Steel fabricators who weld box beams in small batches need to turn each beam so that every seam is laid flat. Today they sling the beam from the crane and turn it by hand, which is slow and dangerous. They need a floor-standing welding positioner on a track. A crane lowers the tacked beam in from above. The machine then sets it lengthwise, holds it and rolls it. Both ends must stay free, because end plates are welded in the same setting.

The hall has spatter, grinding dust, 400 V three-phase power and air at 6 bar. A general machine shop will build the positioner. Its largest mill takes about a metre. The control cabinet may stand apart.

| Need | Target or limit |
|---|---|
| Work | square box beams, 400 to 500 mm, 1.1 to 2.0 m long |
| Load | 1,000 kg, centre of mass up to 100 mm off the roll axis |
| Roll | 180° each way, half a turn in 20 s or less; holds any angle without power |
| Height of roll axis | 0.85 to 1.1 m, for a standing welder |
| Lengthwise place | repeats within 1 mm |
| Change of beam length | one person, 10 minutes |
| Welding current returned from the work | 315 A |
| Room taken by the machine itself, in any position | 5.8 m long, 1.7 m wide, 2.4 m high |
| Mass without work | 2,000 kg, for the hall crane |
| Emergency stop | within reach at both ends, to ISO 13850 |
| Volume | 6 a year |
| Works cost | about €45,000 |

---

**A beam that goes in from above and keeps its ends free**

The load sets the first numbers. If two supports share 1,000 kg equally, each carries 500 kg. With the mass 100 mm off the axis, each must turn 500 × 9.81 × 0.1 = 490 N m.

A headstock and tailstock would need only one drive, but they cover the ends where the end plates are welded. So I hold the beam round its middle, in two rings. A bought slewing ring is closed, so the beam would have to be threaded in lengthwise, and the crane's slings can't follow it through. A ring with a permanent opening needs more rollers and a second pinion. On a track of radius 486, a gap for 500 mm work takes out at least 2 × asin(250/486) = 62°, and two rollers and one pinion lose their hold as that gap passes. I therefore make the top quarter a hinged gate that carries its own piece of track and gear.

The ring is an octagon 1,120 wide and 1,000 high with a bore of 820. A 500 mm beam measures 707 across its corners, which leaves 56 mm all round. Four jaws grip the corners, each moved 130 mm by an M16 screw. At 20 N m a screw presses with about 20/(0.2 × 0.016) = 6 kN. When a diagonal stands upright, 500 kg can rest on one jaw alone, which is 4.9 kN. The way in between the drawn-back jaws is 520, so the lower jaws have flared flanks to guide the beam.

**Turning it**

Two ground plates of 7.5 enclose a gear layer and a track layer, each 20.1 thick. The track stands 1 mm above the gear's tips, so a roller may overlap the teeth without touching them. Two rollers of 72, at 33° to each side, carry the ring. With 630 kg on them and the drive at its peak, one roller takes an estimated 5.9 kN; its 6205 bearing is rated at 7.8 kN static. Track rollers of 40 run in the 40.2 gap between the plates and keep the ring upright.

One drive for both rings would need about 1,100 N m with friction, and the tacked beam would have to carry the torque to the second ring. I give each ring its own 750 W motor on a self-locking 80:1 worm, followed by 18 teeth, an idler and 192 teeth. That gives 2.39 × 80 × 0.57 × 192/18 × 0.95 = 1,100 N m against the 490 plus some 60 for friction. At the motor's rated torque the worm delivers 109 of its 122 N m; the amplifier allows 148 as a short peak; unless the reducer's maker confirms that, it must be set to 122. At 1,500 rpm the ring turns at 10.5°/s.

The clamps sweep a radius of 643. With the axis at 955 they clear the cradle's base by 55 mm. There is no room for the drive between ring and base, so it hangs in the 460 wide trough of the bed, 42 mm above the floor.

The welding current also needs a way out. Three brushes of 36 × 14 on each track take the welding return to a socket in the cradle. The current bypasses the bearings of the load rollers, at 315/1,512 = 0.21 A/mm².

**Setting the length**

A pedestal at each end carries an air cylinder of 63 × 300 that pushes a hardened locator against the beam. The near slide runs to its full stroke as the stop, and the far one pushes the beam against it. If 1,000 kg slid on plain steel at a friction of 0.2, it would need 1,960 N, and the cylinder gives only 1,870. So each lower jaw carries a cam follower, and the force falls to an estimated 200 N. If both cylinders pushed equally hard, only friction would keep the near one at its full stroke. So the elbow at the far cylinder's push port holds a pressure regulator, set to 3 bar: 1,870/2 = 935 N still moves the beam against some 200, and leaves the near one 1,870 − 935 = 935 N to hold its stop. Both slides draw back before the rings roll.

The pedestals travel by motor on a rack. 4.8 × 20 × 0.95/0.030 gives 3,000 N, enough to stand against the cylinder. The ring stations move on the same ball rails but by hand, and two screw clamps lock each one. Powering them would add two servo axes that are used only when the length changes, and the cost aim speaks against that.

**A five-metre bed without a five-metre mill**

The bed is a ladder of two 100 × 160 × 8 tubes on twelve levelling feet. At 5 m it leaves room within the 5.8 m for a cable chain's loop beyond its end. A loaded station puts 3.75 kN on each beam, or 4.7 kN on one when the mass is 100 mm aside. Over the 990 mm between feet, FL³/48EI with I = 13.2 × 10⁶ mm⁴ gives about 0.03 mm.

Milling the bed's top in one piece would have to go outside and would eat into the price. Instead, 12 mm flats are shimmed level on the straightened frame, welded and ground in place. Rows of dowels then align rails and rack.

At six a year, patterns for castings don't pay. Frames and pedestals are sawn tube and cut S235 plate, welded. The ring plates are laser-cut S355. Track and gear are made in quarters that fit the shop's mill, and 192 teeth divide evenly by four. The track is 42CrMo4 and hardened; the gear is C45, with its four quarters hobbed together. Motors, reducers, rails, cylinders, chains and sensors are bought.

Cables run inside the beams, then through cable chains to the pedestals and in slack loops to the stations. No cable or sensor rides on a ring. Two laser sensors on each cradle must see the shut gate and the seated lock pin before the rings may roll.

**Putting it together and looking after it**

The bed is finished first, then rails, rack and blocks go on. Each cradle gets its worm drive from below and is screwed to its blocks. The front cheek, already carrying rollers and idler, is lowered into mesh. The finished ring goes onto the rollers, and a keeper with its own rollers stops it lifting. Pedestals, chains and cables follow. Once keeper and ring are off, the front cheek unscrews for work on rollers and idler. Lubricators oil the racks.

**Check against the brief**

- Work section: met, 390 to 500 mm square. Other sections need other jaws.
- Work length: met. With the load shared equally, 1.1 m and 2.0 m both lie within the travels, though 2.0 m leaves only 33 mm of the near pedestal's.
- Free ends: met. The near locator draws back to 333 mm off a 2.0 m beam.
- Seams: the jaws cover the corners where they grip, so a second grip, further along, must be planned for the seams there.
- Load: met by calculation, 1,100 N m against about 550 at each ring. An offset test load must confirm it.
- Roll: met, 180° each way, half a turn in 17 s. Worm and motor brake hold it without power.
- Axis height: met, 955 mm.
- Lengthwise place within 1 mm: to be tested. The near cylinder has 935 N in hand at its stop, but the two cylinders' lines are 304 mm apart, so the beam's skew must be worked out.
- Length change in 10 minutes: to be tested.
- Welding return: to be tested. Shoes and sockets are rated at 400 A, but the current also passes the joints between jaws, rods and ring, and partly the followers' bearings, which must be insulated if it marks them.
- Room: met. Length is 5.15 m with the near chain's loop fully out, width 1.52 m with both gates open, and height 2.11 m as a gate swings over.
- Mass: met, about 1,450 kg estimated. Holes in the beams take lifting bars.
- Emergency stop: three two-channel buttons, at least one at each end. As drawn they miss ISO 13850: the red boxes must be yellow, and the near plate's button must rise from 0.35 m to at least 0.6. Conformity is then to be tested.
- Volume: met, since no process needs special tooling that six a year couldn't bear.
- Spatter and dust: not shown. Bearings are sealed, but rails and racks lie open; their covers must be designed.
- Works cost: still to be costed. Hand-moved stations, built-up rings and ground seats serve it.

One weak spot decides how the gate is swung. It has no damper: 23 kg falling about 0.35 m arrives with some 80 J, and if it were led by a handle and the grip slipped, it could crush a hand. A damper finds no room at the hinge, between the clamp's rods and yoke on one face and the cheek beside the other. So the gate has no handle but an eye of 30 in its orange plate, with the gap behind it for the hook's tip, and only the hoist swings it. A sling's latched hook goes in before the lock pin comes out, and stays until the pin is back in. A slack sling can still let the gate fall, so hands keep clear of it. That danger remains until a catch is designed that stops the gate's fall.

Two others are unsolved. The cradle's guide blocks are only 135 mm apart, so the ring's top leans by an estimated 3.6 mm under full load; a shim aims the sensors to suit, but the effect on the beam's place must be worked out. The near locator can reach the near ring's lower jaws, and only the controller prevents that. It relies on the station's place being taught after each move, so a switch that checks the gap must be added.

design.py (build123d, millimetres) builds the pieces and their assembly, and ends with product, the parts list, where each made piece names the folder of its shop programs. Its other words: bodies: what moves as one, the first standing still; joins: how the copies of a body hold; joints: a tree, each at 0 in the pose drawn; stops: copies that meet at the end of a range; couples: gears, screws, belts and cables; cables: drawn only; order: each copy with the way it comes from, and how far; show: about six seconds of the product at work; carries: the load of its use; yearly: how many are made in a year; spec: the ratings, loads, sizes and flows of such a product; drives: what moves each axis; tools: tool points with their payload; tolerances: datums, sizes and fits that matter, by piece. Part 1 of 5:

FILE: design.py
"""Ring-type welding positioner on a track: a bed, two rolling rings and two travelling pedestals."""

import math
from functools import cache

from build123d import *


# ---------------------------------------------------------------- standard sizes
PITCH = {4: 0.7, 5: 0.8, 6: 1, 8: 1.25, 10: 1.5, 12: 1.75, 16: 2}
CLEAR = {4: 4.5, 5: 5.5, 6: 6.6, 8: 9, 10: 11, 12: 13, 16: 17}  # clearance holes
CAP_HEAD = {4: (7, 3), 5: (8.5, 4), 6: (10, 5), 8: (13, 6), 10: (16, 8), 12: (18, 10)}  # ISO 4762: head, key
SUNK_HEAD = {8: (17.92, 5), 12: (26.88, 8)}  # ISO 10642: head, key
CBORE_D, CBORE_H = 15, 9  # for an M8 cap screw
LEAD = 0.5  # lead-in chamfer of bores, spigots and shaft ends
SLIP, PRESS, SMALL_PRESS = 0.04, 0.05, 0.04  # play of a spigot and interference of press fits, all on the shaft
KEY_W, KEY_H, KEY_SUNK, KEY_OVER = 8, 7, 4, 3.3  # DIN 6885 on a shaft of 25
SHAFT_D = 25
FINE_PITCH, PIN_D = 1.5, 8  # of piston rods and cam followers; small dowels
# Ball bearings on a shaft of 25, each with the groove, slot and thickness of its DIN 472 ring
BEARINGS = {6005: dict(d=47, w=12, groove=49.5, slot=1.85, clip=1.75), 6205: dict(d=52, w=15, groove=55, slot=2.15, clip=2)}
SHAFT_CLIPS = {15: dict(groove=14.3, slot=1.1, clip=1), 25: dict(groove=23.9, slot=1.3, clip=1.2)}  # DIN 471

# ---------------------------------------------------------------- bed
BED_L, BED_W = 5000, 660
FOOT_L, FOOT_W, FOOT_T = 200, 100, 20
FOOT_XS = (-2440, -1410, -420, 420, 1410, 2440)
LEVEL_AT, ANCHOR_AT, ANCHOR_D, LEVEL_L = 128, 172, 18, 30  # from the foot's inner end
BEAM_W, BEAM_H, BEAM_WALL, BEAM_R = 100, 160, 8, 12
END_T, END_HOLE = 10, 40
BEAM_L = BED_L - 2 * END_T
BEAM_Y = (BED_W - BEAM_W) / 2
BEAM_Z = FOOT_T + BEAM_H / 2
BED_TOP = FOOT_T + BEAM_H
TROUGH = BED_W - 2 * BEAM_W
CROSS_W, CROSS_WALL, CROSS_R, VENT_D = 80, 5, 8, 6
CROSS_XS = FOOT_XS[1:-1]
PORT_D, LIFT_X = 50, 2190  # holes for cables and, at LIFT_X, for lifting bars
GROMMET_BORE, GROMMET_LIP = 44, 2.5
DUCT_X = CROSS_XS[2]  # this cross tube leads the cables from beam to beam
SEAT_L, SEAT_T, SEAT_W, FRONT_SEAT_W = 4800, 12, 50, 130
SEAT_TOP = BED_TOP + SEAT_T
DATUM_D, DATUM_L, DATUM_PITCH, RACK_DATUM_XS = 6, 16, 400, (-690, 0, 690)  # rails and rack are pushed against rows of dowels, reamed in line
JACK_X, JACK_L, JACK_W, JACK_T = 760, 160, 120, 15  # pads under the beams
BOND_AT, SPARE_AT, SPARE_D = [(655, 45), (2250, 103)], (2080, 154), 16  # x, z of the screws for earth straps, and of a spare lead hole
POST_W, POST_T, POST_H, POST_X, POST_Y = 60, 20, 95, 2440, 205
BUFFER_D, BUFFER_H, BUFFER_STUD = 40, 30, 18
INNER_POST_H, INNER_POST_Z, INNER_BUFFER_Z, OVERRUN = 160, 72, 212, 15  # these end a carriage's way toward the rings
LUG_X, LUG_A, LUG_L, LUG_HOLES = 100, 40, 50, 26  # the lug under a carriage that meets that buffer
STOP_L, STOP_T, STOP_H, STOP_Y = 30, 12, 30, 310  # ends a station's travel

# Profile rail, size 30, in a long and a short length a side; the two joints lie at opposite ends, where no ring passes
RAIL_Y, RAIL_L, RAIL_W, RAIL_H, RAIL_WAIST, RAIL_PITCH, RAIL_SINK = 270, 4000, 28, 26, 20.5, 80, 12
SHORT_RAIL_L = SEAT_L - RAIL_L
BLOCK_L, BLOCK_STEEL, BLOCK_W, BLOCK_H, BLOCK_GAP, BLOCK_HOLES, BLOCK_THREAD = 97, 70, 60, 45, 6, 40, 10
RAIL_SCREW_XS = [RAIL_PITCH * (k + 0.5) - SEAT_L / 2 for k in range(SEAT_L // RAIL_PITCH)]
DECK_T = 20  # carriage plates and cradle bases
DECK_Z = SEAT_TOP + BLOCK_H
DECK_TOP = DECK_Z + DECK_T

# Rack and travel pinion
RACK_M, RACK_TEETH, RACK_W, RACK_BACK, RACK_Y, RACK_SINK = 2, 250, 24, 22, -164, 7  # back: behind the pitch line
RACK_L = RACK_TEETH * math.pi * RACK_M
RACK_HOLE_Y, RACK_HOLE_XS = -13, [125 * (k - 6) for k in range(13)]
RACK_XS = (-RACK_L, 0, RACK_L)
TRAVEL_TEETH, TRAVEL_FACE, TRAVEL_THIN = 30, 24, 0.15
TRAVEL_R = RACK_M * TRAVEL_TEETH / 2
TRAVEL_Z = SEAT_TOP + 1

# Cable chains and their trays
CHAIN_Y, CHAIN_W, CHAIN_H, CHAIN_WALL, CHAIN_BAR, CHAIN_PITCH, CHAIN_TONGUE, CHAIN_HOLES = 409, 76, 36, 6, 3, 45, 30, 44
ANCHOR_L, ANCHOR_FOOT, ANCHOR_SCREWS = 40, 66, [(x, -55) for x in (8, 32)]  # fixed end of a chain
TRAY_T, TRAY_W, TRAY_H, TRAY_LIP, TRAY_SCREW_Z, TRAY_HOLE = 2, 125, 50, 25, 36, 20
SWITCH_L, SWITCH_W, SWITCH_T, SWITCH_HOLES, SWITCH_LEAD = 40, 26, 12, 24, 12  # flat inductive switch; its M8 plug passes the lead hole
LIMIT_Z, HOME_Y, SWITCH_GAP = 154, -310, 2
LIMIT_BEYOND = 20  # a limit switch trips some 7 mm past the end of travel, 8 before the inner buffer and 18 before the outer
BOX_X, BOX_L, BOX_H, BOX_D, BOX_WALL, BOX_HOLES = 850, 300, 120, 100, 2, (260, 80)  # junction box
EARTH_AT = (122, 22)  # earth stud in the junction box
WAY_XS, SOCKET_Z, SOCKET_L, SOCKET_W, SOCKET_H, SOCKET_HOLES = (-85, 85), 56, 110, 56, 28, 96  # ways into the beam; sockets in the box's ends
DUMP_X, DUMP_Z, DUMP_W, DUMP_H, DUMP_D, DUMP_EARS, DUMP_PORTS = 260, 70, 66, 100, 70, 86, 20  # safety dump valve

# ---------------------------------------------------------------- travelling pedestals; +x points away from the rings
PLATE_L, PLATE_W, PLATE_R, PLATE_BLOCK_X = 570, 630, 20, 220
PED_FRONT, PED_BACK, PED_W, PED_T, PED_TOP = -225, 55, 380, 12, 715
PED_FOOT = (-255, 120, 450)  # from, to, width
PED_TOE, PED_RIB_H, PED_CORBEL, PED_CORBEL_H = 112, 240, -305, 85
PED_SIDE_WINDOW, PED_WALL_WINDOW, PED_WINDOW_Z = (90, 280), (230, 270), 255
PED_SCREWS = [(x, y) for x in (-205, -60, 85) for y in (-208, 208)]
PED_DOWELS, DOWEL_D = [(-135, -208), (-135, 208)], 12
TOP_T, TOP_W, TOP_FRONT = 20, 410, -330
PED_H = PED_TOP - TOP_T - DECK_TOP - PED_T

# ISO 15552 cylinder, 63 x 300
CYL_BORE, CYL_STROKE, CYL_E, CYL_L, CYL_CAP, CYL_TG, CYL_COLLAR, CYL_NOSE, CYL_ROD, CYL_WH, CYL_AM = 63, 300, 75, 421, 40.5, 56.5, 45, 27, 20, 37, 32
CYL_PORT, CYL_PORT_PITCH = 16.66, 1.337  # G3/8
CYL_SWITCH, CYL_SWITCH_XS, CYL_SLOT_Z = (28, 5, 5), (-270, 30), 33  # end switches in its top slot
CYL_Y, CYL_RISE = -152, 39
CYL_Z = PED_TOP + CYL_RISE
FLANGE_W, FLANGE_T, FLANGE_HOLES = 80, 12, 44
TAIL_GAP, TAIL_D, TAIL_L, TAIL_THREAD = 2, 8, 20, 11  # the rear flange slides on shoulder screws ISO 7379: a cylinder is -0.8 to +3.3 long
TOP_L = CYL_L - TAIL_GAP
ELBOW_H, ELBOW_REACH, HOSE_D = 16, 23.5, 8
GUIDE_D, GUIDE_L, GUIDE_Y, GUIDE_SPAN, GUIDE_SUNK = 25, 475, 55, 110, 5
GUIDE_BUSH_D, GUIDE_BUSH_L = 32, 25
HOUSING_L, HOUSING_W, HOUSING_H, HOUSING_X, HOUSING_HOLES = 120, 170, 66, -265, (80, 44)
YOKE_T, YOKE_H, YOKE_FROM, YOKE_TO = 20, 60, -182, 140
LOCATOR_W, LOCATOR_H, LOCATOR_T, LOCATOR_REBATE, LOCATOR_THREAD = 50, 112, 40, 10, 15  # it reaches 257 below the roll axis
VALVE_X, VALVE_L, VALVE_W, VALVE_H, VALVE_EARS, VALVE_PORTS = -45, 130, 30, 92, 146, 40
VALVE_Y = CYL_Y + CYL_E / 2 + ELBOW_H

# Travel drive: servo motor of frame 130 on a planetary gearbox, 20:1
DRIVE_X, DRIVE_Y, GEARBOX_RATIO = 205, RACK_Y + TRAVEL_R, 20
MOUNT_L, MOUNT_W, MOUNT_T, MOUNT_SLOTS = 150, 230, 15, (110, 190)
GEARBOX_D, GEARBOX_H, GEARBOX_SPIGOT, GEARBOX_HOLES, GEARBOX_WAY = 115, 135, 80, 92, 90
TRAVEL_SERVO = dict(frame=130, length=105, spigot=110, holes=102, screw=8, shaft=22, reach=40, flange=12)
ROLL_SERVO = dict(frame=80, length=120, spigot=70, holes=64, screw=6, shaft=19, reach=35, flange=10)
BRAKE_L, ENCODER_L, PLUG_D, PLUG_L, PLUG_NECK = 28, 20, 23, 34, 10
WASHER_D, WASHER_T, LOCK_WASHER_T = 36, 5, 2.5
SHROUD_HALF, SHROUD_BACK, SHROUD_DROP, SHROUD_FLANGE, SHROUD_REACH, SHROUD_TONGUE = 50, 40, 63, 30, 25, (50, 18)  # pinion guard
SHROUD_SCREWS, OIL_HOLE, OIL_BORE, OIL_LIP = [(-25, 58), (25, 58)], 9, 5, 1
ARM_W, ARM_H, ARM_T, ARM_END = 80, 80, 6, 455  # angle section
DOG_W, DOG_T, DOG_FOOT, DOG_SLOT = 25, 6, 50, 11
DOG_SCREW_YS = (PLATE_W / 2 - 36, PLATE_W / 2 - 14)
HOME_DOG_W, HOME_DOG_T, HOME_DOG_IN, HOME_DOG_SCREWS = 40, 30, 296, [(x, 305) for x in (-10, 10)]
OILER_X, OILER_Y, OILER_D, OILER_H, OILER_HOLES = 163, 190, 76, 250, 100
BUTTON_AT, BUTTON_A, BUTTON_H, BUTTON_FLOOR, BUTTON_HOLES = (240, 45), 68, 53, 5, [(-20, -27), (20, 27)]
LEAD_ARM_X, LEAD_ARM_FROM, LEAD_ARM_L, LEAD_ARM_HOLES = 5, 135, 305, (17, 52)
ARM_BUTTON_AT, SIDE_BUTTON_AT = (265, 44), (-10, 650)  # y, z on the lead arm; x, z on the back of the near pedestal

# side: the carriage's own y of the bed's front. Chain: x of its fixed end and of the middle of its loop.
NEAR = dict(name="Near", x=1580, turn=0, side=-1, travel=(-80, 520), arm_x=205, arm_from=100, limit_x=130, home_x=17,
            chain=(2000, 2190), tray=(1790, 2490), port=1870)
FAR = dict(name="Far", x=-1470, turn=180, side=1, travel=(-550, 600), arm_x=40, arm_from=235, limit_x=-60, home_x=-140,
           chain=(-1160, -2000), tray=(-2560, -960), port=-1030)
CHAIN_LOW = FOOT_T + TRAY_T + CHAIN_H / 2
CHAIN_HIGH = DECK_TOP + ARM_T + CHAIN_H / 2
CHAIN_R = (CHAIN_HIGH - CHAIN_LOW) / 2

# ---------------------------------------------------------------- rings; u runs out along a diagonal, v across it
AXIS_Z, BORE_R = 955, 410
RING_HALF_W, RING_HALF_H, RING_SIDE = 560, 500, 185
RING_TOP = RING_HALF_W + RING_SIDE - RING_HALF_H
RING_DIAGONAL = (RING_HALF_W + RING_SIDE) / math.sqrt(2)
FACE_T, LAYER_T, GATE_T = 7.5, 20.1, 7.4  # all ground; the gate is thinner, to swing between the hinge plates
RING_HALF_T = LAYER_T + FACE_T
LATCH_ANGLE, HINGE_ANGLE, DIAGONALS = 45, 135, (45, 135, 225, 315)
SEAM_GAP = 0.6  # the gate's cut and painted plates stand back from the ring's, so that it shuts on the milled ends of the track
GATE_DOWEL_L = 50  # ISO 2338; both ends lie below the gate's faces
TRACK_IN, TRACK_R = 427, 486
ROLL_M, RING_TEETH, IDLER_TEETH, PINION_TEETH, ROLL_THIN = 5, 192, 60, 18, 0.1
RING_SCREW_R, RING_SCREW_ANGLES = 445, (-24, 0, 24)
FITTED_D, FITTED_L, FITTED_U, TIE_U, TIE_V = 16, 70, 443, 508, 48  # ISO 7379 shoulder screws
FITTED_HEAD, FITTED_HEAD_H, FITTED_THREAD, FITTED_SEAT = 24, 11, 18, 11  # seat: in the clamp block
TIE_GRIP, STACK_SCREW_L = 5, 55
SPLICE_IN, SPLICE_OUT, SPLICE_W, SPLICE_T, SPLICE_SINK = 422, 545, 130, 15, 10
CORNER_CUT, FORK_LEAD = 12, 3  # cut corners leave a way in of 520; the fork's lead-in catches the gate
LOCK_L, LOCK_TAPER, LOCK_NOSE, LOCK_NECK, LOCK_KEY, LOCK_HEAD_H = 83, 3, 14, 9.4, 30, 10
HINGE_U, HINGE_R, HINGE_PIN, HINGE_BUSH_D, GATE_OPEN, HEEL_V = 555, 27, 25, 29, 115, 32
STUB_D, STUB_AT, PARK_R, PARK_EAR = 16, (511, 20), 44, 58  # the pin that locates the hinge, and the hole that pins the gate open
HOIST_AT, HOIST_D = (523, 64), 30  # radius and angle of the gate's eye for the hoist; it lies outside the side rollers' path
GATE_DOG_AT, GATE_DOG_D, GATE_DOG_H = (508, 82), 24, 28
CLAMP_OUT, CLAMP_H, CLAMP_FLANGE, CLAMP_AXIS, CLAMP_TRAVEL = 482, 46, 14, 30, 130
CLAMP_ROD_D, CLAMP_ROD_V, CLAMP_SCREW_L, THIN_NUT_H, CLAMP_END_PLAY, NUT_ROOM = 20, 28, 200, 8, 0.4, 29
CLAMP_YOKE_U = CLAMP_OUT + CLAMP_TRAVEL + CLAMP_END_PLAY
CLAMP_YOKE_L, CLAMP_YOKE_W, CLAMP_YOKE_T = 90, 30, 20
# These jaws grip square work of 390 to 500, up to 2300 long at the full load; another section takes jaws of its own on the same rods.
JAW_L, JAW_W, JAW_T, JAW_VEE, JAW_RELIEF, JAW_NOSE, JAW_WING_T = 80, 30, 34, 16, 6, 36, 14
LOWER_VEE, LOWER_ARM, LOWER_FLANK, LOWER_FLARE, LOWER_TIP, LOWER_GRIP = 50, 80, 75, (25, 12), 14, 55  # flare: up and out
LOWER_TOOLING, LOWER_RELIEF = [(-21, -21), (50, -18)], (1, 3)
FOLLOWER_D, FOLLOWER_W, FOLLOWER_STUD, FOLLOWER_SHANK, FOLLOWER_PROUD = 30, 14, 25, 12, 2  # cam follower KRV30
FOLLOWER_FIT = FOLLOWER_SHANK + 1  # depth of the seat for its plain shank, ahead of the thread
REST_U, REST_V, REST_L, REST_W, REST_H, REST_HOLES = 468, -85, 70, 70, 42, 44  # side rests of the near ring
REST_SCREW_L, REST_SCREW_OUT = 300, 60  # run in, it reaches 211 from the middle

# ---------------------------------------------------------------- cradles; +x is the ring's grey side
STATION_A = dict(name="A", x=165, turn=0, travel=(-150, 150), port=-300)
STATION_B = dict(name="B", x=985, turn=180, travel=(-300, 0), port=1300)  # its outer stop keeps its jaws 25 short of the near locator, when that is drawn in
PUSH_FROM = 220  # near travel less station B's, from which on the near slide's whole stroke ends short of that ring's jaws
BASE_FROM, BASE_TO, BASE_W, BASE_BLOCK_XS = -170, 88, 640, (-120, 15)
CHEEK_W, CHEEK_SIDE_Z, CHEEK_R = 630, 548, 394
FRONT_X, FRONT_T, BACK_X, BACK_T = 60, 20, -78, 10  # inner faces and thicknesses
WALL_T, WALL_H, WALL_SCREW_ZS, WALL_PIN_Z = 15, 120, (25, 95), 60
GUSSET_Y, GUSSET_T, GUSSET_L, GUSSET_H = 215, 10, 76, 335
# Two rollers carry a ring. At the drive's peak the load on them leans 31 degrees, and one takes 5.9 of its bearing's 7.8 kN.
ROLLER_D, ROLLER_W, ROLLER_ANGLE, ROLLER_BEARING, ROLLER_ROOM, LIP = 72, 21, 33, 6205, 80, 2
ROLLER_X = -2
ROLLER_AT = ((TRACK_R + ROLLER_D / 2) * math.sin(math.radians(ROLLER_ANGLE)), AXIS_Z - (TRACK_R + ROLLER_D / 2) * math.cos(math.radians(ROLLER_ANGLE)))
# Four track rollers LR202 run between the face plates and hold a ring square: the overhung work gives each 1.45 of its 3.2 kN.
# Two more, over the bore of the gear, keep it from lifting. Places are an angle from the bottom and the radius of the axle's collar
SIDE_D, SIDE_W, SIDE_BORE, SIDE_RING, SIDE_FOOT, SIDE_SEAT, SIDE_COLLAR = 40, 11, 15, 22, 12, 14, (20, 2)
SIDE_LOW, SIDE_HIGH, SIDE_ROOM = (16, 503.5), (31, 408), 24
COUNTER_ANGLE, COUNTER_X, COUNTER_R = 23, -2.5, TRACK_IN - SIDE_D / 2 - 0.3
BRACKET_X, BRACKET_T, BRACKET_WEB = -18, 30, 15
BRACKET_OUTLINE = [(248, 525), (290, 545), (312, 525), (312, 392), (215, 310), (175, 310), (165, 360), (128, 440)]  # on from the side roller's flat
BRACKET_FLAT, BRACKET_TOOLING = (-16, 24), [(200, 400), (240, 460)]
PILLAR_AT, PILLAR_D, PILLAR_SPIGOT, SPIGOT_L = [(195, 335), (290, 402)], 36, 20, 5
IDLER_X, IDLER_FACE, IDLER_HUB, IDLER_HUB_L, IDLER_BEARING, IDLER_FOOT = -19, 18, 70, 32, 6005, 44
IDLER_Z = AXIS_Z - ROLL_M * (RING_TEETH + IDLER_TEETH) / 2
IDLER_SLOT = (34, 296)
PINION_Y, PINION_FACE, PINION_HUB, PINION_HUB_L = -75, 24, 40, 6
PINION_Z = IDLER_Z - math.sqrt((ROLL_M * (IDLER_TEETH + PINION_TEETH) / 2) ** 2 - PINION_Y**2)
# Worm reducer of size 63, 80:1
WORM_X, WORM_RATIO, WORM_CENTRES, WORM_FOOT, WORM_BACK, WORM_W, WORM_HUB_L, WORM_INPUT, WORM_HOLES = -84, 80, 63, 72, 102, 104, 112, 95, (84, 100)
WORM_PAD = (110, 140, DECK_Z - PINION_Z - WORM_FOOT)
WORM_PINS, WORM_PIN_L, WORM_PIN_SEAT = [(-42, 0), (42, 0)], 50, 11  # dowels through base and pad fix the mesh
PINION_SHAFT_L = WORM_HUB_L + PINION_HUB_L + PINION_FACE - 2
PINION_KEY_AT, PINION_KEY_L = 93, 90  # one key for worm wheel and pinion
KEEPER_X, KEEPER_OUT, KEEPER_HALF, KEEPER_SCREW_R, KEEPER_ANGLES, KEEPER_PINS = -14.5, 419, 34.5, 406, (-30, -15, 0, 15, 30), (-22.5, 22.5)
KEEPER_GROOVE, KEEPER_BOSS = (409, 19, 10), 27.5  # radius, x and width of the way for the grey plate; the angle where the end bosses begin
CHEEK_PIN_L, CHEEK_PIN_SEAT = 35, 16  # dowels of the front cheek
BRAKE_X, BRAKE_W, BRAKE_IN, BRAKE_OUT, BRAKE_Z, BRAKE_HOLES = -52.5, 30, 238, 320, 21, 20  # rail clamp; z over the seat
BRAKE_SCREW_L, BRAKE_PAD_D, BRAKE_PAD_T, BRAKE_PLAY = 32, 12, 4, 0.05
GUARD_T, GUARD_L, GUARD_X, GUARD_DROP, GUARD_SCREWS = 1.5, 290, 22, 152, [(42, -110), (42, 110)]
SENSOR_AT, SENSOR_D, SENSOR_WAY = (-255, 570), 12, (-155, -140)  # reference switch and the hole for its lead
EYE_W, EYE_H, EYE_T, EYE_Z, EYE_HOLES, EYE_ASIDE, EYE_WAY = 18, 42, 12, 464, 26, 12, (54, 158)  # laser sensors of lock and gate
EYE_SINK, EYE_SHIM_D, EYE_SHIM_T = 6, 8, 0.3  # a shim ring DIN 988 under its upper screw aims each at the ring, which leans away under its load
SHOE_ANGLE, SHOE_FROM, SHOE_FOOT, SHOE_W, SHOE_X, SHOE_T, SHOE_SCREWS = -8, 496, (640, 690), 44, 10, 18, (652, 678)  # earth shoe, in radii
BRUSH_W, BRUSH_T, BRUSH_L = 36, 14, 40
BRUSHES, BRUSH_STEP, SHOE_HEAD_H = 3, 5, 50  # side by side in the shoe's head; the step is in degrees of the track
RETURN_AT, RETURN_D, RETURN_THREAD = (110, 288), 31, 30  # welding socket in the front cheek

UP, DOWN, EAST, WEST, NORTH, SOUTH = (0, 0, 1), (0, 0, -1), (1, 0, 0), (-1, 0, 0), (0, 1, 0), (0, -1, 0)
LOW, HIGH = (Align.CENTER, Align.CENTER, Align.MIN), (Align.CENTER, Align.CENTER, Align.MAX)
CUT = Mode.SUBTRACT


# ================================================================ helpers
def at(origin, z=UP, x=None):
    """The place whose own z, and x if it matters, point the given ways."""
    return Plane(origin, x_dir=x or (NORTH if abs(z[0]) > 0.9 else EAST), z_dir=z).location


def polar(radius, angle):
    return radius * math.cos(math.radians(angle)), radius * math.sin(math.radians(angle))


def turned(point, angle):
    """A point (u, v) of the diagonal at that angle, in the ring's plane."""
    c, s = polar(1, angle)
    return point[0] * c - point[1] * s, point[0] * s + point[1] * c


def below_axis(angle, radius):
    """y, z of a spot in a station, at that angle from the bottom of the ring."""
    y, z = polar(radius, 270 + angle)
    return y, AXIS_Z + z


def grid(dx, dy, x=0, y=0):
    return [(x + i * dx / 2, y + j * dy / 2) for i in (-1, 1) for j in (-1, 1)]


def on(points, z):
    return [(x, y, z) for x, y in points]


def revolved(*profile):
    """The solid of revolution of points (r, z) about z."""
    with BuildPart(mode=Mode.PRIVATE) as solid:
        with BuildSketch(Plane.XZ):
            Polygon(*profile, align=None)
        revolve(axis=Axis.Z)
    return solid.part


def tap_drill(d):
    return round(d - PITCH[d] + 0.001, 1)


@cache
def blind_thread(d, depth, pitch=None):
    """The room of a blind tapped hole under z = 0: thread, drilled run-out and point."""
    r, floor = (d - pitch if pitch else tap_drill(d)) / 2, depth + 3 * (pitch or PITCH[d])
    return revolved((0, 0), (d / 2, 0), (d / 2, -depth), (r, -depth), (r, -floor), (0, -floor - r * math.tan(math.radians(20))))


@cache
def blind_fit(d, depth):
    """The room of a blind reamed hole, H7, under z = 0: lead-in, fit and point."""
    return revolved((0, 0), (d / 2 + LEAD, 0), (d / 2, -LEAD), (d / 2, -depth), (0, -depth - d / 2 * math.tan(math.radians(31))))


def sunk_hole(d, deeper=0):
    CounterSinkHole(CLEAR[d] / 2, SUNK_HEAD[d][0] / 2 + deeper, counter_sink_angle=90)


def fit_hole(d, depth=None):
    """A reamed or bored hole, H7, with its lead-in."""
    if depth:
        add(revolved((0, 0), (d / 2 + LEAD, 0), (d / 2, -LEAD), (d / 2, -depth), (0, -depth)), mode=CUT)
    else:
        CounterSinkHole(d / 2, d / 2 + LEAD, counter_sink_angle=90)


def gear_outline(module, teeth, thin, numbers=None):
    """Edges round involute teeth of 20 degrees, from gap to gap. Tooth 0 points along +x; thin is taken off each tooth."""
    pitch = module * teeth / 2
    base, tip, root = pitch * math.cos(math.radians(20)), pitch + module, pitch - 1.25 * module
    involute = lambda r: math.degrees(math.tan(a := math.acos(base / r)) - a)
    half = lambda r: math.degrees((math.pi * module / 2 - thin) / (2 * pitch)) + involute(pitch) - involute(max(r, base))
    corner = 0.2 * module  # the hob's tip radius, which forms the root
    sunk = 1.25 * module - corner
    flat = math.pi * module / 4 + thin / 2 - sunk * math.tan(math.radians(20)) - corner / math.cos(math.radians(20))

    def fillet_spot(slope):
        (down, aside), rolled = polar(corner, slope), sunk * math.tan(math.radians(slope))
        x, y = rolled + aside, pitch - sunk - down
        return math.hypot(x, y), 180 / teeth - math.degrees((flat - rolled) / pitch + math.atan2(x, y))

    foot = [fillet_spot(slope) for slope in (0, 28, 50, 62, 70)]
    flank = foot + [(r, half(r)) for r in ((foot[-1][0] + pitch) / 2, pitch, (pitch + tip) / 2, tip)]
    edges = []
    for k in numbers or range(teeth):
        spot = lambda r, a: Vector(*polar(r, 360 * k / teeth + a))
        sides = [[spot(r, way * a) for r, a in flank] for way in (-1, 1)]
        edges += [Edge.make_three_point_arc(*side[n:n + 3]) for side in sides for n in (0, 2, 4, 6)]
        edges.append(Edge.make_three_point_arc(sides[0][-1], spot(tip, 0), sides[1][-1]))
        edges += [Edge.make_line(side[0], spot(root, way * 180 / teeth)) for side, way in zip(sides, (-1, 1))]
    return edges


def gear_face(module, teeth, thin):
    return Face(Wire(gear_outline(module, teeth, thin)))


def folded_section(path, t):
    """The section of a sheet whose middle runs through path, with square bends of inside radius t."""
    ways = [(Vector(b) - Vector(a)).normalized() for a, b in zip(path, path[1:])]
    normals = [Vector(-w.Y, w.X) for w in ways]
    shifts = [normals[0], *(a + b for a, b in zip(normals, normals[1:])), normals[-1]]
    left, right = ([Vector(p) + s * side * t / 2 for p, s in zip(path, shifts)] for side in (1, -1))
    with BuildSketch(mode=Mode.PRIVATE) as section:
        add(Face(Wire.make_polygon(right + left[::-1])))
        for k in range(1, len(path) - 1):
            inner, outer = (left, right) if ways[k - 1].cross(ways[k]).Z > 0 else (right, left)
            fillet(section.vertices().sort_by_distance(inner[k])[0], t)
            fillet(section.vertices().sort_by_distance(outer[k])[0], 2 * t)
    return section.sketch


def box_section(w, h, wall, r):
    with BuildSketch(mode=Mode.PRIVATE) as section:
        RectangleRounded(w, h, r)
        RectangleRounded(w - 2 * wall, h - 2 * wall, r - wall, mode=CUT)
    return section.sketch


def angle_section():
    with BuildSketch(mode=Mode.PRIVATE) as section:
        Polygon((0, 0), (ARM_W, 0), (ARM_W, ARM_T), (ARM_T, ARM_T), (ARM_T, ARM_H), (0, ARM_H), align=None)
    return section.sketch


def outward(end):
    """+1 or -1: the bed's x that is this carriage's or station's own +x."""
    return -1 if end["turn"] else 1


def switch_xs(end):
    """Where the two limit switches and the home switch of a carriage sit along the bed."""
    limit, home = (end["x"] + outward(end) * end[key] for key in ("limit_x", "home_x"))
    return [limit + stroke + way * LIMIT_BEYOND for way, stroke in zip((-1, 1), end["travel"])], home


def inner_post_x(end):
    """The face of the post whose buffer ends this carriage's way toward the rings."""
    return end["x"] + outward(end) * (min(outward(end) * stroke for stroke in end["travel"]) + LUG_X - OVERRUN - BUFFER_H)


def tray_screw_xs(end):
    start, stop = end["tray"][0] + 160, end["tray"][1] - 160
    count = round((stop - start) / 320)
    return [round(start + (stop - start) * k / count) for k in range(count + 1)]


# ================================================================ bed
def beam(outer, end, inner_ports, holes, top_holes=()):
    """A long beam about the x axis; outer is the y of its outside. Holes in that wall are (d, x, z), those in the top (d, x, y)."""
    outside = lambda x, z=0: at((x, outer * BEAM_W / 2, z), (0, outer, 0))
    with BuildPart() as tube:
        extrude(Plane.YZ * box_section(BEAM_W, BEAM_H, BEAM_WALL, BEAM_R), BEAM_L / 2, both=True)
        with Locations(*[outside(x) for x in (-LIFT_X, DUCT_X, LIFT_X)]):
            Hole(PORT_D / 2, BEAM_W)
        with Locations(outside(end["port"]), *[at((x, -outer * BEAM_W / 2, 0), (0, -outer, 0)) for x in inner_ports]):
            Hole(PORT_D / 2, BEAM_WALL + 1)  # cable ways
        for d, x, z in [*holes, *((6, x, FOOT_T + TRAY_SCREW_Z - BEAM_Z) for x in tray_screw_xs(end))]:
            with Locations(outside(x, z)):
                Hole(d / 2, BEAM_WALL + 0.01)
        for d, x, y in top_holes:
            with Locations((x, y, BEAM_H / 2)):
                Hole(d / 2, BEAM_WALL + 0.01)
        with Locations(*[(x, outer * (RAIL_Y - BEAM_Y), BEAM_H / 2) for x in RAIL_SCREW_XS]):
            Hole(8 / 2, BEAM_WALL + 0.01)  # the rail's screws are tapped on through the seat
    return tube.part


@cache
def make_front_beam():
    limits = [x for end in (NEAR, FAR) for x in switch_xs(end)[0]]
    homes = [switch_xs(end)[1] for end in (NEAR, FAR)]
    switch = lambda x, across: [(SWITCH_LEAD, x, across), *((4, x + way * SWITCH_HOLES / 2, across) for way in (-1, 1))]
    holes = [hole for x in limits for hole in switch(x, LIMIT_Z - BEAM_Z)] + [(10, x, z - BEAM_Z) for x, z in BOND_AT] + [(SPARE_D, SPARE_AT[0], SPARE_AT[1] - BEAM_Z)]
    # Behind each switch a hole in the inner wall lets its lead be drawn in; the near carriage's share one, or use the lifting hole.
    return beam(-1, FAR, [*limits[2:], *homes], holes, [hole for x in homes for hole in switch(x, HOME_Y + BEAM_Y)])


@cache
def make_back_beam():
    ways = [(PORT_D, BOX_X + x, 0) for x in WAY_XS] + [(PORT_D, DUMP_X, DUMP_Z - BEAM_Z)]
    screws = [*grid(*BOX_HOLES, BOX_X), (BOX_X + EARTH_AT[0], -EARTH_AT[1]), *((DUMP_X + way * DUMP_EARS / 2, DUMP_Z - BEAM_Z) for way in (-1, 1))]
    return beam(1, NEAR, [STATION_A["port"], STATION_B["port"]], ways + [(6, x, z) for x, z in screws])


def cross_member(w, h, wall, r):
    with BuildPart() as tube:
        extrude(Plane.YZ * box_section(w, h, wall, r), TROUGH / 2, both=True)
        with Locations(at((0, 0, -h / 2), DOWN)):
            Hole(VENT_D / 2, wall + 1)  # vent for welding
    return tube.part


@cache
def make_end_tube():
    return cross_member(BEAM_W, BEAM_H, BEAM_WALL, BEAM_R)


@cache
def make_cross_tube():
    return cross_member(CROSS_W, CROSS_W, CROSS_WALL, CROSS_R)


@cache
def make_end_plate():
    with BuildPart() as plate:
        with BuildSketch():
            RectangleRounded(BED_W, BEAM_H, BEAM_R)
            with GridLocations(2 * BEAM_Y, 1, 2, 1):
                Circle(END_HOLE / 2, mode=CUT)
        extrude(amount=END_T)
    return plate.part


@cache
def make_foot():
    with BuildPart() as foot:
        Box(FOOT_L, FOOT_W, FOOT_T, align=(Align.MIN, Align.CENTER, Align.MIN))
        with Locations((LEVEL_AT, 0, FOOT_T)):
            Hole(16 / 2)  # levelling screw M16
        with Locations((ANCHOR_AT, 0, FOOT_T)):
            Hole(ANCHOR_D / 2)  # for an M16 anchor; the three feet under the trays take none
    return foot.part


@cache
def make_jack_pad():
    with BuildPart() as pad:
        Box(JACK_W, JACK_L, JACK_T, align=(Align.MIN, Align.CENTER, Align.MAX))
    return pad.part


DATUM_XS = [DATUM_PITCH * (k + 0.5) - SEAT_L / 2 for k in range(SEAT_L // DATUM_PITCH)]
BACK_DATUMS = [(x, -(RAIL_W + DATUM_D) / 2) for x in DATUM_XS]
FRONT_DATUMS = [(x, -y) for x, y in BACK_DATUMS] + [(x + dx, RAIL_Y + RACK_Y - RACK_BACK - DATUM_D / 2) for x in RACK_XS for dx in RACK_DATUM_XS]


def seat(width, datums, rack_holes=()):
    """The rail runs along y = 0; a wider seat reaches toward +y. It is ground, since no mill of the shop is that long"""
    with BuildPart() as strip:
        with Locations((0, -SEAT_W / 2)):
            Box(SEAT_L, width, SEAT_T, align=(Align.CENTER, Align.MIN, Align.MIN))
        with Locations(*[(x, 0, SEAT_T) for x in RAIL_SCREW_XS]):
            Hole(8 / 2, SEAT_T)  # profile rail 30
        with Locations(*on(datums, SEAT_T)):
            fit_hole(DATUM_D)
        if rack_holes:
            with Locations(*on(rack_holes, SEAT_T)):
                Hole(6 / 2, SEAT_T)
    return strip.part


@cache
def make_front_seat():
    return seat(FRONT_SEAT_W, FRONT_DATUMS, [(x + dx, RAIL_Y + RACK_Y + RACK_HOLE_Y) for x in RACK_XS for dx in RACK_HOLE_XS])


@cache
def make_back_seat():
    return seat(SEAT_W, BACK_DATUMS)


BUFFER_Z = DECK_Z + DECK_T / 2 - BED_TOP


def buffer_post(height, stud_at):
    with BuildPart() as post:
        Box(height, POST_W, POST_T, align=(Align.MIN, Align.CENTER, Align.MIN))
        with Locations((stud_at, 0, POST_T)):
            Hole(8 / 2)
    return post.part


@cache
def make_stop_post():
    return buffer_post(POST_H, BUFFER_Z)


@cache
def make_inner_post():
    return buffer_post(INNER_POST_H, INNER_BUFFER_Z - INNER_POST_Z)


@cache
def make_station_stop():
    with BuildPart() as stop:
        Box(STOP_H, STOP_L, STOP_T, align=(Align.MIN, Align.CENTER, Align.CENTER))
    return stop.part


TRAY_PATH = [(TRAY_T / 2, TRAY_H), (TRAY_T / 2, TRAY_T / 2), (TRAY_W - TRAY_T / 2, TRAY_T / 2), (TRAY_W - TRAY_T / 2, TRAY_LIP)]


def tray(end):
    """Along x from its inner end, with the wall that meets the beam at y = 0."""
    way = outward(end)
    start = min(way * x for x in end["tray"])
    with BuildPart() as channel:
        extrude(Plane.YZ * folded_section(TRAY_PATH, TRAY_T), end["tray"][1] - end["tray"][0], dir=EAST)
        with Locations(*[at((way * x - start, TRAY_T, TRAY_SCREW_Z), NORTH) for x in tray_screw_xs(end)]):
            Hole(CLEAR[6] / 2, TRAY_T)
        with Locations(*[(way * end["chain"][0] + x - start, CHAIN_Y - BED_W / 2 + y, TRAY_T) for x, y in ANCHOR_SCREWS]):
            Hole(CLEAR[5] / 2, TRAY_T)
        with Locations(*[(way * x - start, LEVEL_AT - BEAM_W, TRAY_T) for x in FOOT_XS if end["tray"][0] < x < end["tray"][1]]):
            Hole(TRAY_HOLE / 2, TRAY_T)  # over a levelling screw
    return channel.part


@cache
def make_near_tray():
    return tray(NEAR)


@cache
def make_far_tray():
    return tray(FAR)


# ================================================================ travelling pedestals
def block_holes(xs):
    return [p for x in xs for y in (-RAIL_Y, RAIL_Y) for p in grid(BLOCK_HOLES, BLOCK_HOLES, x, y)]


def drive_at(end):
    return DRIVE_X, -end["side"] * DRIVE_Y


def arm_screws(end):
    return [(end["arm_x"] + 30, end["arm_from"] + 15), (end["arm_x"] + 55, PLATE_W / 2 - 88 if end is NEAR else PLATE_W / 2 - 20)]


def limit_dog_screws(end):
    return [(end["limit_x"], end["side"] * y) for y in DOG_SCREW_YS]


def home_dog_screws(end):
    return [(end["home_x"] + x, end["side"] * y) for x, y in HOME_DOG_SCREWS]


def oiler_screws(end):
    return [(OILER_X, -end["side"] * OILER_Y + way * OILER_HOLES / 2) for way in (-1, 1)]


def shroud_screws(end):
    return [(DRIVE_X + x, -end["side"] * (DRIVE_Y + y)) for x, y in SHROUD_SCREWS]


INNER_POST_Y = (TROUGH - POST_W) / 2


def lug_screws(end):
    return [(LUG_X + LUG_A / 2, -end["side"] * INNER_POST_Y + way * LUG_HOLES / 2) for way in (-1, 1)]


def button_screws(spot):
    return [(spot[0] + x, spot[1] + y) for x, y in BUTTON_HOLES]


def carriage_plate(end, more=()):
    threads = [(12, PED_SCREWS), (10, grid(*MOUNT_SLOTS, *drive_at(end))), (8, arm_screws(end) + lug_screws(end)),
               (6, limit_dog_screws(end) + oiler_screws(end) + shroud_screws(end)), *more]
    with BuildPart() as plate:
        with BuildSketch():
            RectangleRounded(PLATE_L, PLATE_W, PLATE_R)
            with Locations(drive_at(end)):
                Circle(GEARBOX_WAY / 2, mode=CUT)
        extrude(amount=DECK_T)
        with Locations(*on(block_holes((-PLATE_BLOCK_X, PLATE_BLOCK_X)), DECK_T)):
            CounterBoreHole(CLEAR[8] / 2, CBORE_D / 2, CBORE_H)  # guide blocks of size 30
        with Locations(*on(PED_DOWELS, DECK_T)):
            fit_hole(DOWEL_D)
        with Locations(*on(home_dog_screws(end), DECK_T)):
            Hole(CLEAR[6] / 2)
        with Locations((OILER_X, 0, DECK_T)):
            Hole(CLEAR[8] / 2)  # way of the oil line
        for d, spots in threads:
            with Locations(*on(spots, DECK_T)):
                Hole(d / 2) if d > 4 else add(blind_thread(d, 10), mode=CUT)
    return plate.part


@cache
def make_near_plate():
    return carriage_plate(NEAR, [(4, button_screws(BUTTON_AT))])


@cache
def make_far_plate():
    return carriage_plate(FAR)


@cache
def make_stop_lug():
    with BuildPart() as lug:
        Box(LUG_A, LUG_L, LUG_A, align=LOW)
        with Locations(*[(0, way * LUG_HOLES / 2, LUG_A) for way in (-1, 1)]):
            CounterBoreHole(CLEAR[8] / 2, CBORE_D / 2, CBORE_H)
    return lug.part


@cache
def make_pedestal_foot():
    start, stop, width = PED_FOOT
    with BuildPart() as foot:
        with BuildSketch():
            with Locations(((start + stop) / 2, 0)):
                RectangleRounded(stop - start, width, 10)
        extrude(amount=PED_T)
        with Locations(*on(PED_SCREWS, PED_T)):
            Hole(CLEAR[12] / 2)
        with Locations(*[at(p, DOWN) for p in on(PED_DOWELS, 0)]):
            fit_hole(DOWEL_D)
    return foot.part


@cache
def make_pedestal_side():
    with BuildPart() as side:
        with BuildSketch():
            Polygon((PED_FRONT, 0), (PED_TOE, 0), (PED_TOE, 30), (PED_BACK, PED_RIB_H), (PED_BACK, PED_H - 45), (PED_BACK + 25, PED_H - 15), (PED_BACK + 25, PED_H),
                    (PED_CORBEL, PED_H), (PED_CORBEL, PED_H - 15), (PED_FRONT, PED_H - PED_CORBEL_H), align=None)
            with Locations((PED_FRONT + 120, PED_WINDOW_Z)):
                RectangleRounded(*PED_SIDE_WINDOW, 10, mode=CUT)
        extrude(amount=PED_T)
        with Locations(*[at((SIDE_BUTTON_AT[0] + x, SIDE_BUTTON_AT[1] - DECK_TOP - PED_T - y, 0), DOWN) for x, y in BUTTON_HOLES]):
            add(blind_thread(4, 8.5), mode=CUT)
    return side.part


@cache
def make_pedestal_wall():
    with BuildPart() as wall:
        with BuildSketch():
            Rectangle(PED_W - 2 * PED_T, PED_H, align=(Align.CENTER, Align.MIN))
            with Locations((0, PED_WINDOW_Z)):
                RectangleRounded(*PED_WALL_WINDOW, 20, mode=CUT)
        extrude(amount=PED_T)
    return wall.part


LEAD_ARM_SCREWS = [(LEAD_ARM_X + ARM_W / 2, LEAD_ARM_FROM + y) for y in LEAD_ARM_HOLES]
VALVE_SCREWS = [(VALVE_X + way * VALVE_EARS / 2, VALVE_Y) for way in (-1, 1)]
VALVE_WAYS = [(VALVE_X + way * VALVE_PORTS / 2, VALVE_Y) for way in (-1, 1)]
HOUSING_SCREWS = grid(*HOUSING_HOLES, HOUSING_X, GUIDE_Y)


@cache
def make_pedestal_top():
    with BuildPart() as top:
        with Locations((TOP_FRONT, 0)):
            Box(TOP_L, TOP_W, TOP_T, align=(Align.MIN, Align.CENTER, Align.MIN))
        for d, spots in ((8, HOUSING_SCREWS + LEAD_ARM_SCREWS), (5, VALVE_SCREWS), (15, VALVE_WAYS)):
            with Locations(*on(spots, TOP_T)):
                Hole(d / 2)
        for x, way, d in ((TOP_FRONT, WEST, 8), (TOP_FRONT + TOP_L, EAST, 6)):
            with Locations(*[at((x, CYL_Y + side * FLANGE_HOLES / 2, TOP_T / 2), way) for side in (-1, 1)]):
                add(blind_thread(d, 16), mode=CUT)
    return top.part


FLANGE_DROP = CYL_RISE + TOP_T / 2
FLANGE_SCREWS = [*grid(CYL_TG, CYL_TG), (-FLANGE_HOLES / 2, -FLANGE_DROP), (FLANGE_HOLES / 2, -FLANGE_DROP)]


@cache
def make_cylinder_flange():
    with BuildPart() as flange:
        with BuildSketch():
            with Locations((0, FLANGE_W / 2)):
                Rectangle(FLANGE_W, FLANGE_W / 2 + CYL_RISE + TOP_T, align=(Align.CENTER, Align.MAX))
        extrude(amount=FLANGE_T)
        with Locations((0, 0, FLANGE_T)):
            Hole((CYL_COLLAR + 0.3) / 2)  # ISO 15552, size 63
        with Locations(*on(FLANGE_SCREWS, FLANGE_T)):
            sunk_hole(8)  # flush heads leave 25 for a finger behind the yoke
    return flange.part


@cache
def make_guide_housing():
    with BuildPart() as housing:
        Box(HOUSING_L, HOUSING_W, HOUSING_H, align=LOW)
        with Locations(*[at((way * HOUSING_L / 2, side * GUIDE_SPAN / 2, CYL_RISE), (way, 0, 0)) for way in (-1, 1) for side in (-1, 1)]):
            fit_hole(GUIDE_BUSH_D)  # for sintered bushes 25 x 32
        with Locations(*on(grid(*HOUSING_HOLES), HOUSING_H)):
            CounterBoreHole(CLEAR[8] / 2, CBORE_D / 2, CBORE_H)
    return housing.part


def rod(d, length, thread, depth, both=True):
    """Ground shafting along z, with tapped ends."""
    with BuildPart() as shaft:
        Cylinder(d / 2, length, align=LOW)
        chamfer(shaft.edges().filter_by(GeomType.CIRCLE), LEAD)
        with Locations(*[at((0, 0, 0), DOWN), at((0, 0, length))][:1 + both]):
            add(blind_thread(thread, depth), mode=CUT)
    return shaft.part


@cache
def make_guide_rod():
    return rod(GUIDE_D, GUIDE_L, 10, 24, both=False)


YOKE_ROD_YS = (GUIDE_Y - GUIDE_SPAN / 2, GUIDE_Y + GUIDE_SPAN / 2)


@cache
def make_slide_yoke():
    """Its x is the pedestal's y; the face z = YOKE_T looks at the cylinder."""
    with BuildPart() as yoke:
        with Locations((YOKE_FROM, 0)):
            Box(YOKE_TO - YOKE_FROM, YOKE_H, YOKE_T, align=(Align.MIN, Align.CENTER, Align.MIN))
        with Locations((CYL_Y, 0, YOKE_T)):
            Hole(CLEAR[16] / 2)
        with Locations(*[(y, 0, YOKE_T) for y in YOKE_ROD_YS]):
            CounterBoreHole(CLEAR[10] / 2, (GUIDE_D + 0.25) / 2, GUIDE_SUNK)  # the rods find their place before they are tightened
    return yoke.part


@cache
def make_locator():
    """Straddles the yoke with a rebate, whose floor is z = 0, and is the nut of the piston rod; its hard face points down."""
    with BuildPart() as locator:
        with Locations((0, 0, LOCATOR_REBATE)):
            Box(LOCATOR_W, LOCATOR_H, LOCATOR_T, align=HIGH)
        Box(LOCATOR_W, YOKE_H + 0.4, LOCATOR_REBATE, align=LOW, mode=CUT)
        add(blind_thread(16, LOCATOR_THREAD, FINE_PITCH), mode=CUT)  # ISO 15552, size 63
    return locator.part


@cache
def make_motor_plate():
    with BuildPart() as plate:
        with BuildSketch():
            Rectangle(MOUNT_L, MOUNT_W)
            with Locations(*grid(*MOUNT_SLOTS)):
                SlotOverall(CLEAR[10] + 4, CLEAR[10], rotation=90, mode=CUT)  # sets the backlash
        extrude(amount=MOUNT_T)
        with Locations((0, 0, MOUNT_T)):
            fit_hole(GEARBOX_SPIGOT)
        with Locations(*[at(p, DOWN) for p in on(grid(GEARBOX_HOLES, GEARBOX_HOLES), 0)]):
            CounterBoreHole(CLEAR[8] / 2, CBORE_D / 2, CBORE_H)
    return plate.part


def pinion(module, teeth, thin, face, hub=0):
    with BuildPart() as gear:
        extrude(gear_face(module, teeth, thin), face, dir=UP)
        if hub:
            Cylinder(PINION_HUB / 2, hub, align=HIGH)
        with Locations((0, 0, face), at((0, 0, -hub), DOWN)):
            fit_hole(SHAFT_D)
        Box(SHAFT_D / 2 + KEY_OVER, KEY_W, 4 * face, align=(Align.MIN, Align.CENTER, Align.CENTER), mode=CUT)  # DIN 6885
    return gear.part


@cache
def make_travel_pinion():
    return pinion(RACK_M, TRAVEL_TEETH, TRAVEL_THIN, TRAVEL_FACE)


OIL_Z = TRAVEL_Z + TRAVEL_FACE / 2


@cache
def make_pinion_guard():
    """Hangs from z = 0 round the travel pinion; it is open toward the rack, at -y, and its tongues reach over it."""
    straight, (tongue, tongue_h) = 1.5 * GUARD_T, SHROUD_TONGUE
    upright = [(SHROUD_BACK + SHROUD_FLANGE, -GUARD_T / 2), (SHROUD_BACK, -GUARD_T / 2), (SHROUD_BACK, -SHROUD_DROP), (-SHROUD_REACH, -SHROUD_DROP)]
    plan = [(-SHROUD_HALF, -tongue), (-SHROUD_HALF, SHROUD_BACK), (SHROUD_HALF, SHROUD_BACK), (SHROUD_HALF, -tongue)]
    with BuildPart() as guard:
        extrude(Plane.YZ * folded_section(upright, GUARD_T), SHROUD_HALF - straight, both=True)
        extrude(Plane.XY.offset(-2 * GUARD_T) * folded_section(plan, GUARD_T), SHROUD_DROP - straight - 2 * GUARD_T, dir=DOWN)
        with Locations((0, -SHROUD_REACH, -tongue_h)):
            Box(3 * SHROUD_HALF, tongue, SHROUD_DROP, align=(Align.CENTER, Align.MAX, Align.MAX), mode=CUT)
        with Locations(*on(SHROUD_SCREWS, 0)):
            Hole(CLEAR[6] / 2, GUARD_T)
        with Locations(at((0, 0, OIL_Z - DECK_Z), EAST)):
            Hole(OIL_HOLE / 2)
    return guard.part


def washer(outer, hole, t):
    with BuildPart() as disc:
        Cylinder(outer / 2, t, align=LOW)
        chamfer(disc.edges().group_by(Axis.Z)[-1], LEAD)
        Cylinder(hole / 2, 3 * t, mode=CUT)
    return disc.part


@cache
def make_shaft_washer():
    return washer(WASHER_D, CLEAR[8], WASHER_T)


def arm(length, floor_holes, wall_holes=()):
    """An angle along y with its heel on the y axis; holes are (d, x, y) in the floor and (d, y, z) in the wall."""
    with BuildPart() as angle:
        extrude(Plane.XZ * angle_section(), length, dir=NORTH)
        for d, x, y in floor_holes:
            with Locations((x, y, ARM_T)):
                Hole(d / 2, ARM_T)
        for d, y, z in wall_holes:
            with Locations(at((0, y, z), WEST)):
                Hole(d / 2, ARM_T)
    return angle.part


def chain_arm(end):
    start = end["arm_from"]
    return arm(ARM_END - start, [*((CLEAR[8], x - end["arm_x"], y - start) for x, y in arm_screws(end)),
                                 *((5, ARM_W - CHAIN_TONGUE / 2, CHAIN_Y - start + way * CHAIN_HOLES / 2) for way in (-1, 1))])


@cache
def make_near_arm():
    return chain_arm(NEAR)


@cache
def make_far_arm():
    return chain_arm(FAR)


@cache
def make_lead_arm():
    return arm(LEAD_ARM_L, [(CLEAR[8], ARM_W / 2, y) for y in LEAD_ARM_HOLES], [(SWITCH_LEAD, *ARM_BUTTON_AT), *((4, ARM_BUTTON_AT[0] + x, ARM_BUTTON_AT[1] - y) for x, y in BUTTON_HOLES)])


# Both dogs are measured from the bed's middle and the carriage plate's top.
DOG_Y = BED_W / 2 + SWITCH_T + SWITCH_GAP + DOG_T / 2
DOG_PATH = [(PLATE_W / 2 - DOG_FOOT, DOG_T / 2), (DOG_Y, DOG_T / 2), (DOG_Y, LIMIT_Z - 10 - DECK_TOP)]
HOME_DOG_LIP = PLATE_W / 2 + 1

@cache
def make_limit_dog():
    with BuildPart() as strip:
        extrude(Plane.YZ * folded_section(DOG_PATH, DOG_T), DOG_W / 2, both=True)
        with BuildSketch():
            with Locations(*[(0, y) for y in DOG_SCREW_YS]):
                SlotOverall(DOG_SLOT, CLEAR[6], rotation=90)  # sets the gap to the switches
        extrude(amount=DOG_T, mode=CUT)
    return strip.part


@cache
def make_home_dog():
    """A block under the plate's edge; the home switch senses its whole underside."""
    with BuildPart() as block:
        with Locations((0, HOME_DOG_IN)):
            Box(HOME_DOG_W, HOME_DOG_T, DECK_TOP - BED_TOP - SWITCH_T - SWITCH_GAP, align=(Align.CENTER, Align.MIN, Align.MAX))
            Box(HOME_DOG_W, HOME_DOG_LIP - HOME_DOG_IN, DECK_T, align=(Align.CENTER, Align.MIN, Align.MAX), mode=CUT)
        with Locations(*on(HOME_DOG_SCREWS, -DECK_T)):
            add(blind_thread(6, 12), mode=CUT)
    return block.part


# ================================================================ cradles; upright plates lie in (y, z) of the station
WORM_SCREWS = grid(*WORM_HOLES, WORM_X, PINION_Y)
BRAKE_SCREWS = [(BRAKE_X, side * RAIL_Y + way * BRAKE_HOLES / 2) for side in (-1, 1) for way in (-1, 1)]
WALL_Y = (CHEEK_W - WALL_T) / 2
WALL_SCREWS = [(side * WALL_Y, DECK_TOP + z) for side in (-1, 1) for z in WALL_SCREW_ZS]
WALL_PINS = [(side * WALL_Y, DECK_TOP + WALL_PIN_Z) for side in (-1, 1)]
KEEPER_SCREWS, KEEPER_DOWELS = ([polar(KEEPER_SCREW_R, 270 + a) for a in angles] for angles in (KEEPER_ANGLES, KEEPER_PINS))
CHEEK_PINS = WALL_PINS + [(y, AXIS_Z + z) for y, z in KEEPER_DOWELS]
BASE_PINS = [(WORM_X + x, PINION_Y + y) for x, y in WORM_PINS]
# One sensor looks up at the lock pin's head, beside its shank; the other at the dog on the gate.
EYE_YS = (turned((FITTED_U, TIE_V), LATCH_ANGLE)[0] - EYE_ASIDE, turned(GATE_DOG_AT, LATCH_ANGLE)[0])
EYE_SCREWS = [(y, EYE_Z + way * EYE_HOLES / 2) for y in EYE_YS for way in (-1, 1)]
EYE_FOOT, EYE_SLOPE = EYE_Z - EYE_H / 2, EYE_SHIM_T / ((EYE_H + EYE_HOLES - EYE_SHIM_D) / 2)  # a sensor lies on its lower edge and on the shim's rim
SHOE_AT = [below_axis(SHOE_ANGLE, r) for r in SHOE_SCREWS]
BOTH_PILLARS = [(side * y, z) for side in (-1, 1) for y, z in PILLAR_AT]


@cache
def make_cradle_base():
    with BuildPart() as base:
        with BuildSketch():
            with Locations(((BASE_FROM + BASE_TO) / 2, 0)):
                RectangleRounded(BASE_TO - BASE_FROM, BASE_W, 5)
            with Locations((IDLER_X + IDLER_FACE / 2, 0)):
                RectangleRounded(*IDLER_SLOT, 10, mode=CUT)
        extrude(amount=DECK_T)
        with Locations(*on(block_holes(BASE_BLOCK_XS) + BRAKE_SCREWS + WORM_SCREWS, DECK_T)):
            CounterBoreHole(CLEAR[8] / 2, CBORE_D / 2, CBORE_H)
        with Locations(*on(GUARD_SCREWS, DECK_T)):
            Hole(6 / 2)
        with Locations(*on(BASE_PINS, DECK_T)):
            fit_hole(PIN_D)
        with Locations(*on([SENSOR_WAY, EYE_WAY], DECK_T)):
            Hole(SWITCH_LEAD / 2)
    return base.part


def cheek_outline():
    """Its shoulders run at 45 degrees beside the clamps, up to the hollow under the work."""
    half = CHEEK_W / 2
    with BuildSketch(mode=Mode.PRIVATE) as outline:
        Polygon((-half, DECK_TOP), (half, DECK_TOP), (half, CHEEK_SIDE_Z), (0, CHEEK_SIDE_Z + half), (-half, CHEEK_SIDE_Z), align=None)
        with Locations((0, AXIS_Z)):
            Circle(CHEEK_R, mode=CUT)
    return outline.sketch


@cache
def make_back_cheek():
    with BuildPart() as cheek:
        extrude(cheek_outline(), BACK_T, dir=UP)
        with Locations((*SENSOR_AT, BACK_T)):
            Hole(SENSOR_D / 2)  # M12 x 1
    return cheek.part


@cache
def make_front_cheek():
    """The face z = 0 looks at the ring."""
    with BuildPart() as cheek:
        extrude(cheek_outline(), FRONT_T, dir=UP)
        with Locations(*on([(0, IDLER_Z), *BOTH_PILLARS], FRONT_T)):
            sunk_hole(12)
        with Locations(*[at(p, DOWN) for p in on([(0, IDLER_Z), *BOTH_PILLARS], 0)]):
            fit_hole(PILLAR_SPIGOT, SPIGOT_L)
        with Locations(*on(WALL_SCREWS + SHOE_AT + [(y, AXIS_Z + z) for y, z in KEEPER_SCREWS], FRONT_T)):
            Hole(CLEAR[8] / 2)
        with Locations(*on(CHEEK_PINS, FRONT_T)):
            fit_hole(PIN_D)
        with Locations((*RETURN_AT, FRONT_T)):
            Hole(RETURN_D / 2)
        with Locations(*[at(p, DOWN) for p in on(EYE_SCREWS, 0)]):
            add(blind_thread(4, 8), mode=CUT)
    return cheek.part


@cache
def make_gusset():
    with BuildPart() as gusset:
        with BuildSketch():
            Polygon((8, 0), (GUSSET_L, 0), (GUSSET_L, 20), (12, GUSSET_H), (0, GUSSET_H), (0, 8), align=None)
        extrude(amount=GUSSET_T)
    return gusset.part


@cache
def make_side_wall():
    length = FRONT_X - BACK_X
    with BuildPart() as wall:
        Box(length, WALL_H, WALL_T, align=(Align.MIN, Align.MIN, Align.CENTER))
        with Locations(*[at((length, z, 0), EAST) for z in WALL_SCREW_ZS]):
            add(blind_thread(8, 18), mode=CUT)
        with Locations(at((length, WALL_PIN_Z, 0), EAST)):
            add(blind_fit(PIN_D, CHEEK_PIN_SEAT), mode=CUT)
    return wall.part


def side_seat(place, side, way):
    """About the ring's axis, the face that a side roller's axle is pressed into; way is +1 if the axle points outward."""
    angle, radius = 270 + side * place[0], place[1]
    return at((*polar(radius, angle), 0), (*polar(way, angle), 0), UP)


def bracket_outline(stock=0):
    """It begins with the flat for the side roller."""
    angle, radius = SIDE_LOW
    flat = [(y, AXIS_Z + z) for y, z in (turned((radius - stock, along), 270 + angle) for along in BRACKET_FLAT)]
    with BuildSketch(mode=Mode.PRIVATE) as outline:
        Polygon(*flat, *BRACKET_OUTLINE, align=None)
        fillet([outline.vertices().sort_by_distance(corner)[0] for corner in BRACKET_OUTLINE], 12)
    return outline.sketch


def roller_bracket(side):
    """Stands between the ring's face plates; the load roller lies in its recess, and the side roller on its edge."""
    with BuildPart() as bracket:
        extrude(bracket_outline(), BRACKET_T, dir=UP)
        with Locations((*ROLLER_AT, BRACKET_WEB)):
            Cylinder(ROLLER_ROOM / 2, BRACKET_T, align=LOW, mode=CUT)
            fit_hole(SHAFT_D)
        with Locations(*on(PILLAR_AT, BRACKET_T)):
            Hole(12 / 2)
            fit_hole(PILLAR_SPIGOT, SPIGOT_L)
        with Locations(*on(BRACKET_TOOLING, BRACKET_T)):
            Hole(CLEAR[8] / 2)  # tooling holes
        with Locations(Pos(0, AXIS_Z, -BRACKET_X) * side_seat(SIDE_LOW, 1, -1)):
            add(blind_fit(SIDE_FOOT, SIDE_SEAT + 1), mode=CUT)
        if side < 0:
            mirror(about=Plane.YZ, mode=Mode.REPLACE)
    return bracket.part


@cache
def make_roller_bracket():
    return roller_bracket(1)


@cache
def make_left_bracket():
    return roller_bracket(-1)


def stepped(bore, *steps):
    """A turned pin along z from 0: steps are (diameter, length). Both ends have a lead-in."""
    profile, z = [], 0
    for d, length in steps:
        profile += [(d / 2, z), (d / 2, z + length)]
        z += length
    (first, _), (last, _) = profile[0], profile[-1]
    return revolved((bore / 2, 0), (first - LEAD, 0), (first, LEAD), *profile[1:-1], (last, z - LEAD), (last - LEAD, z), (bore / 2, z))
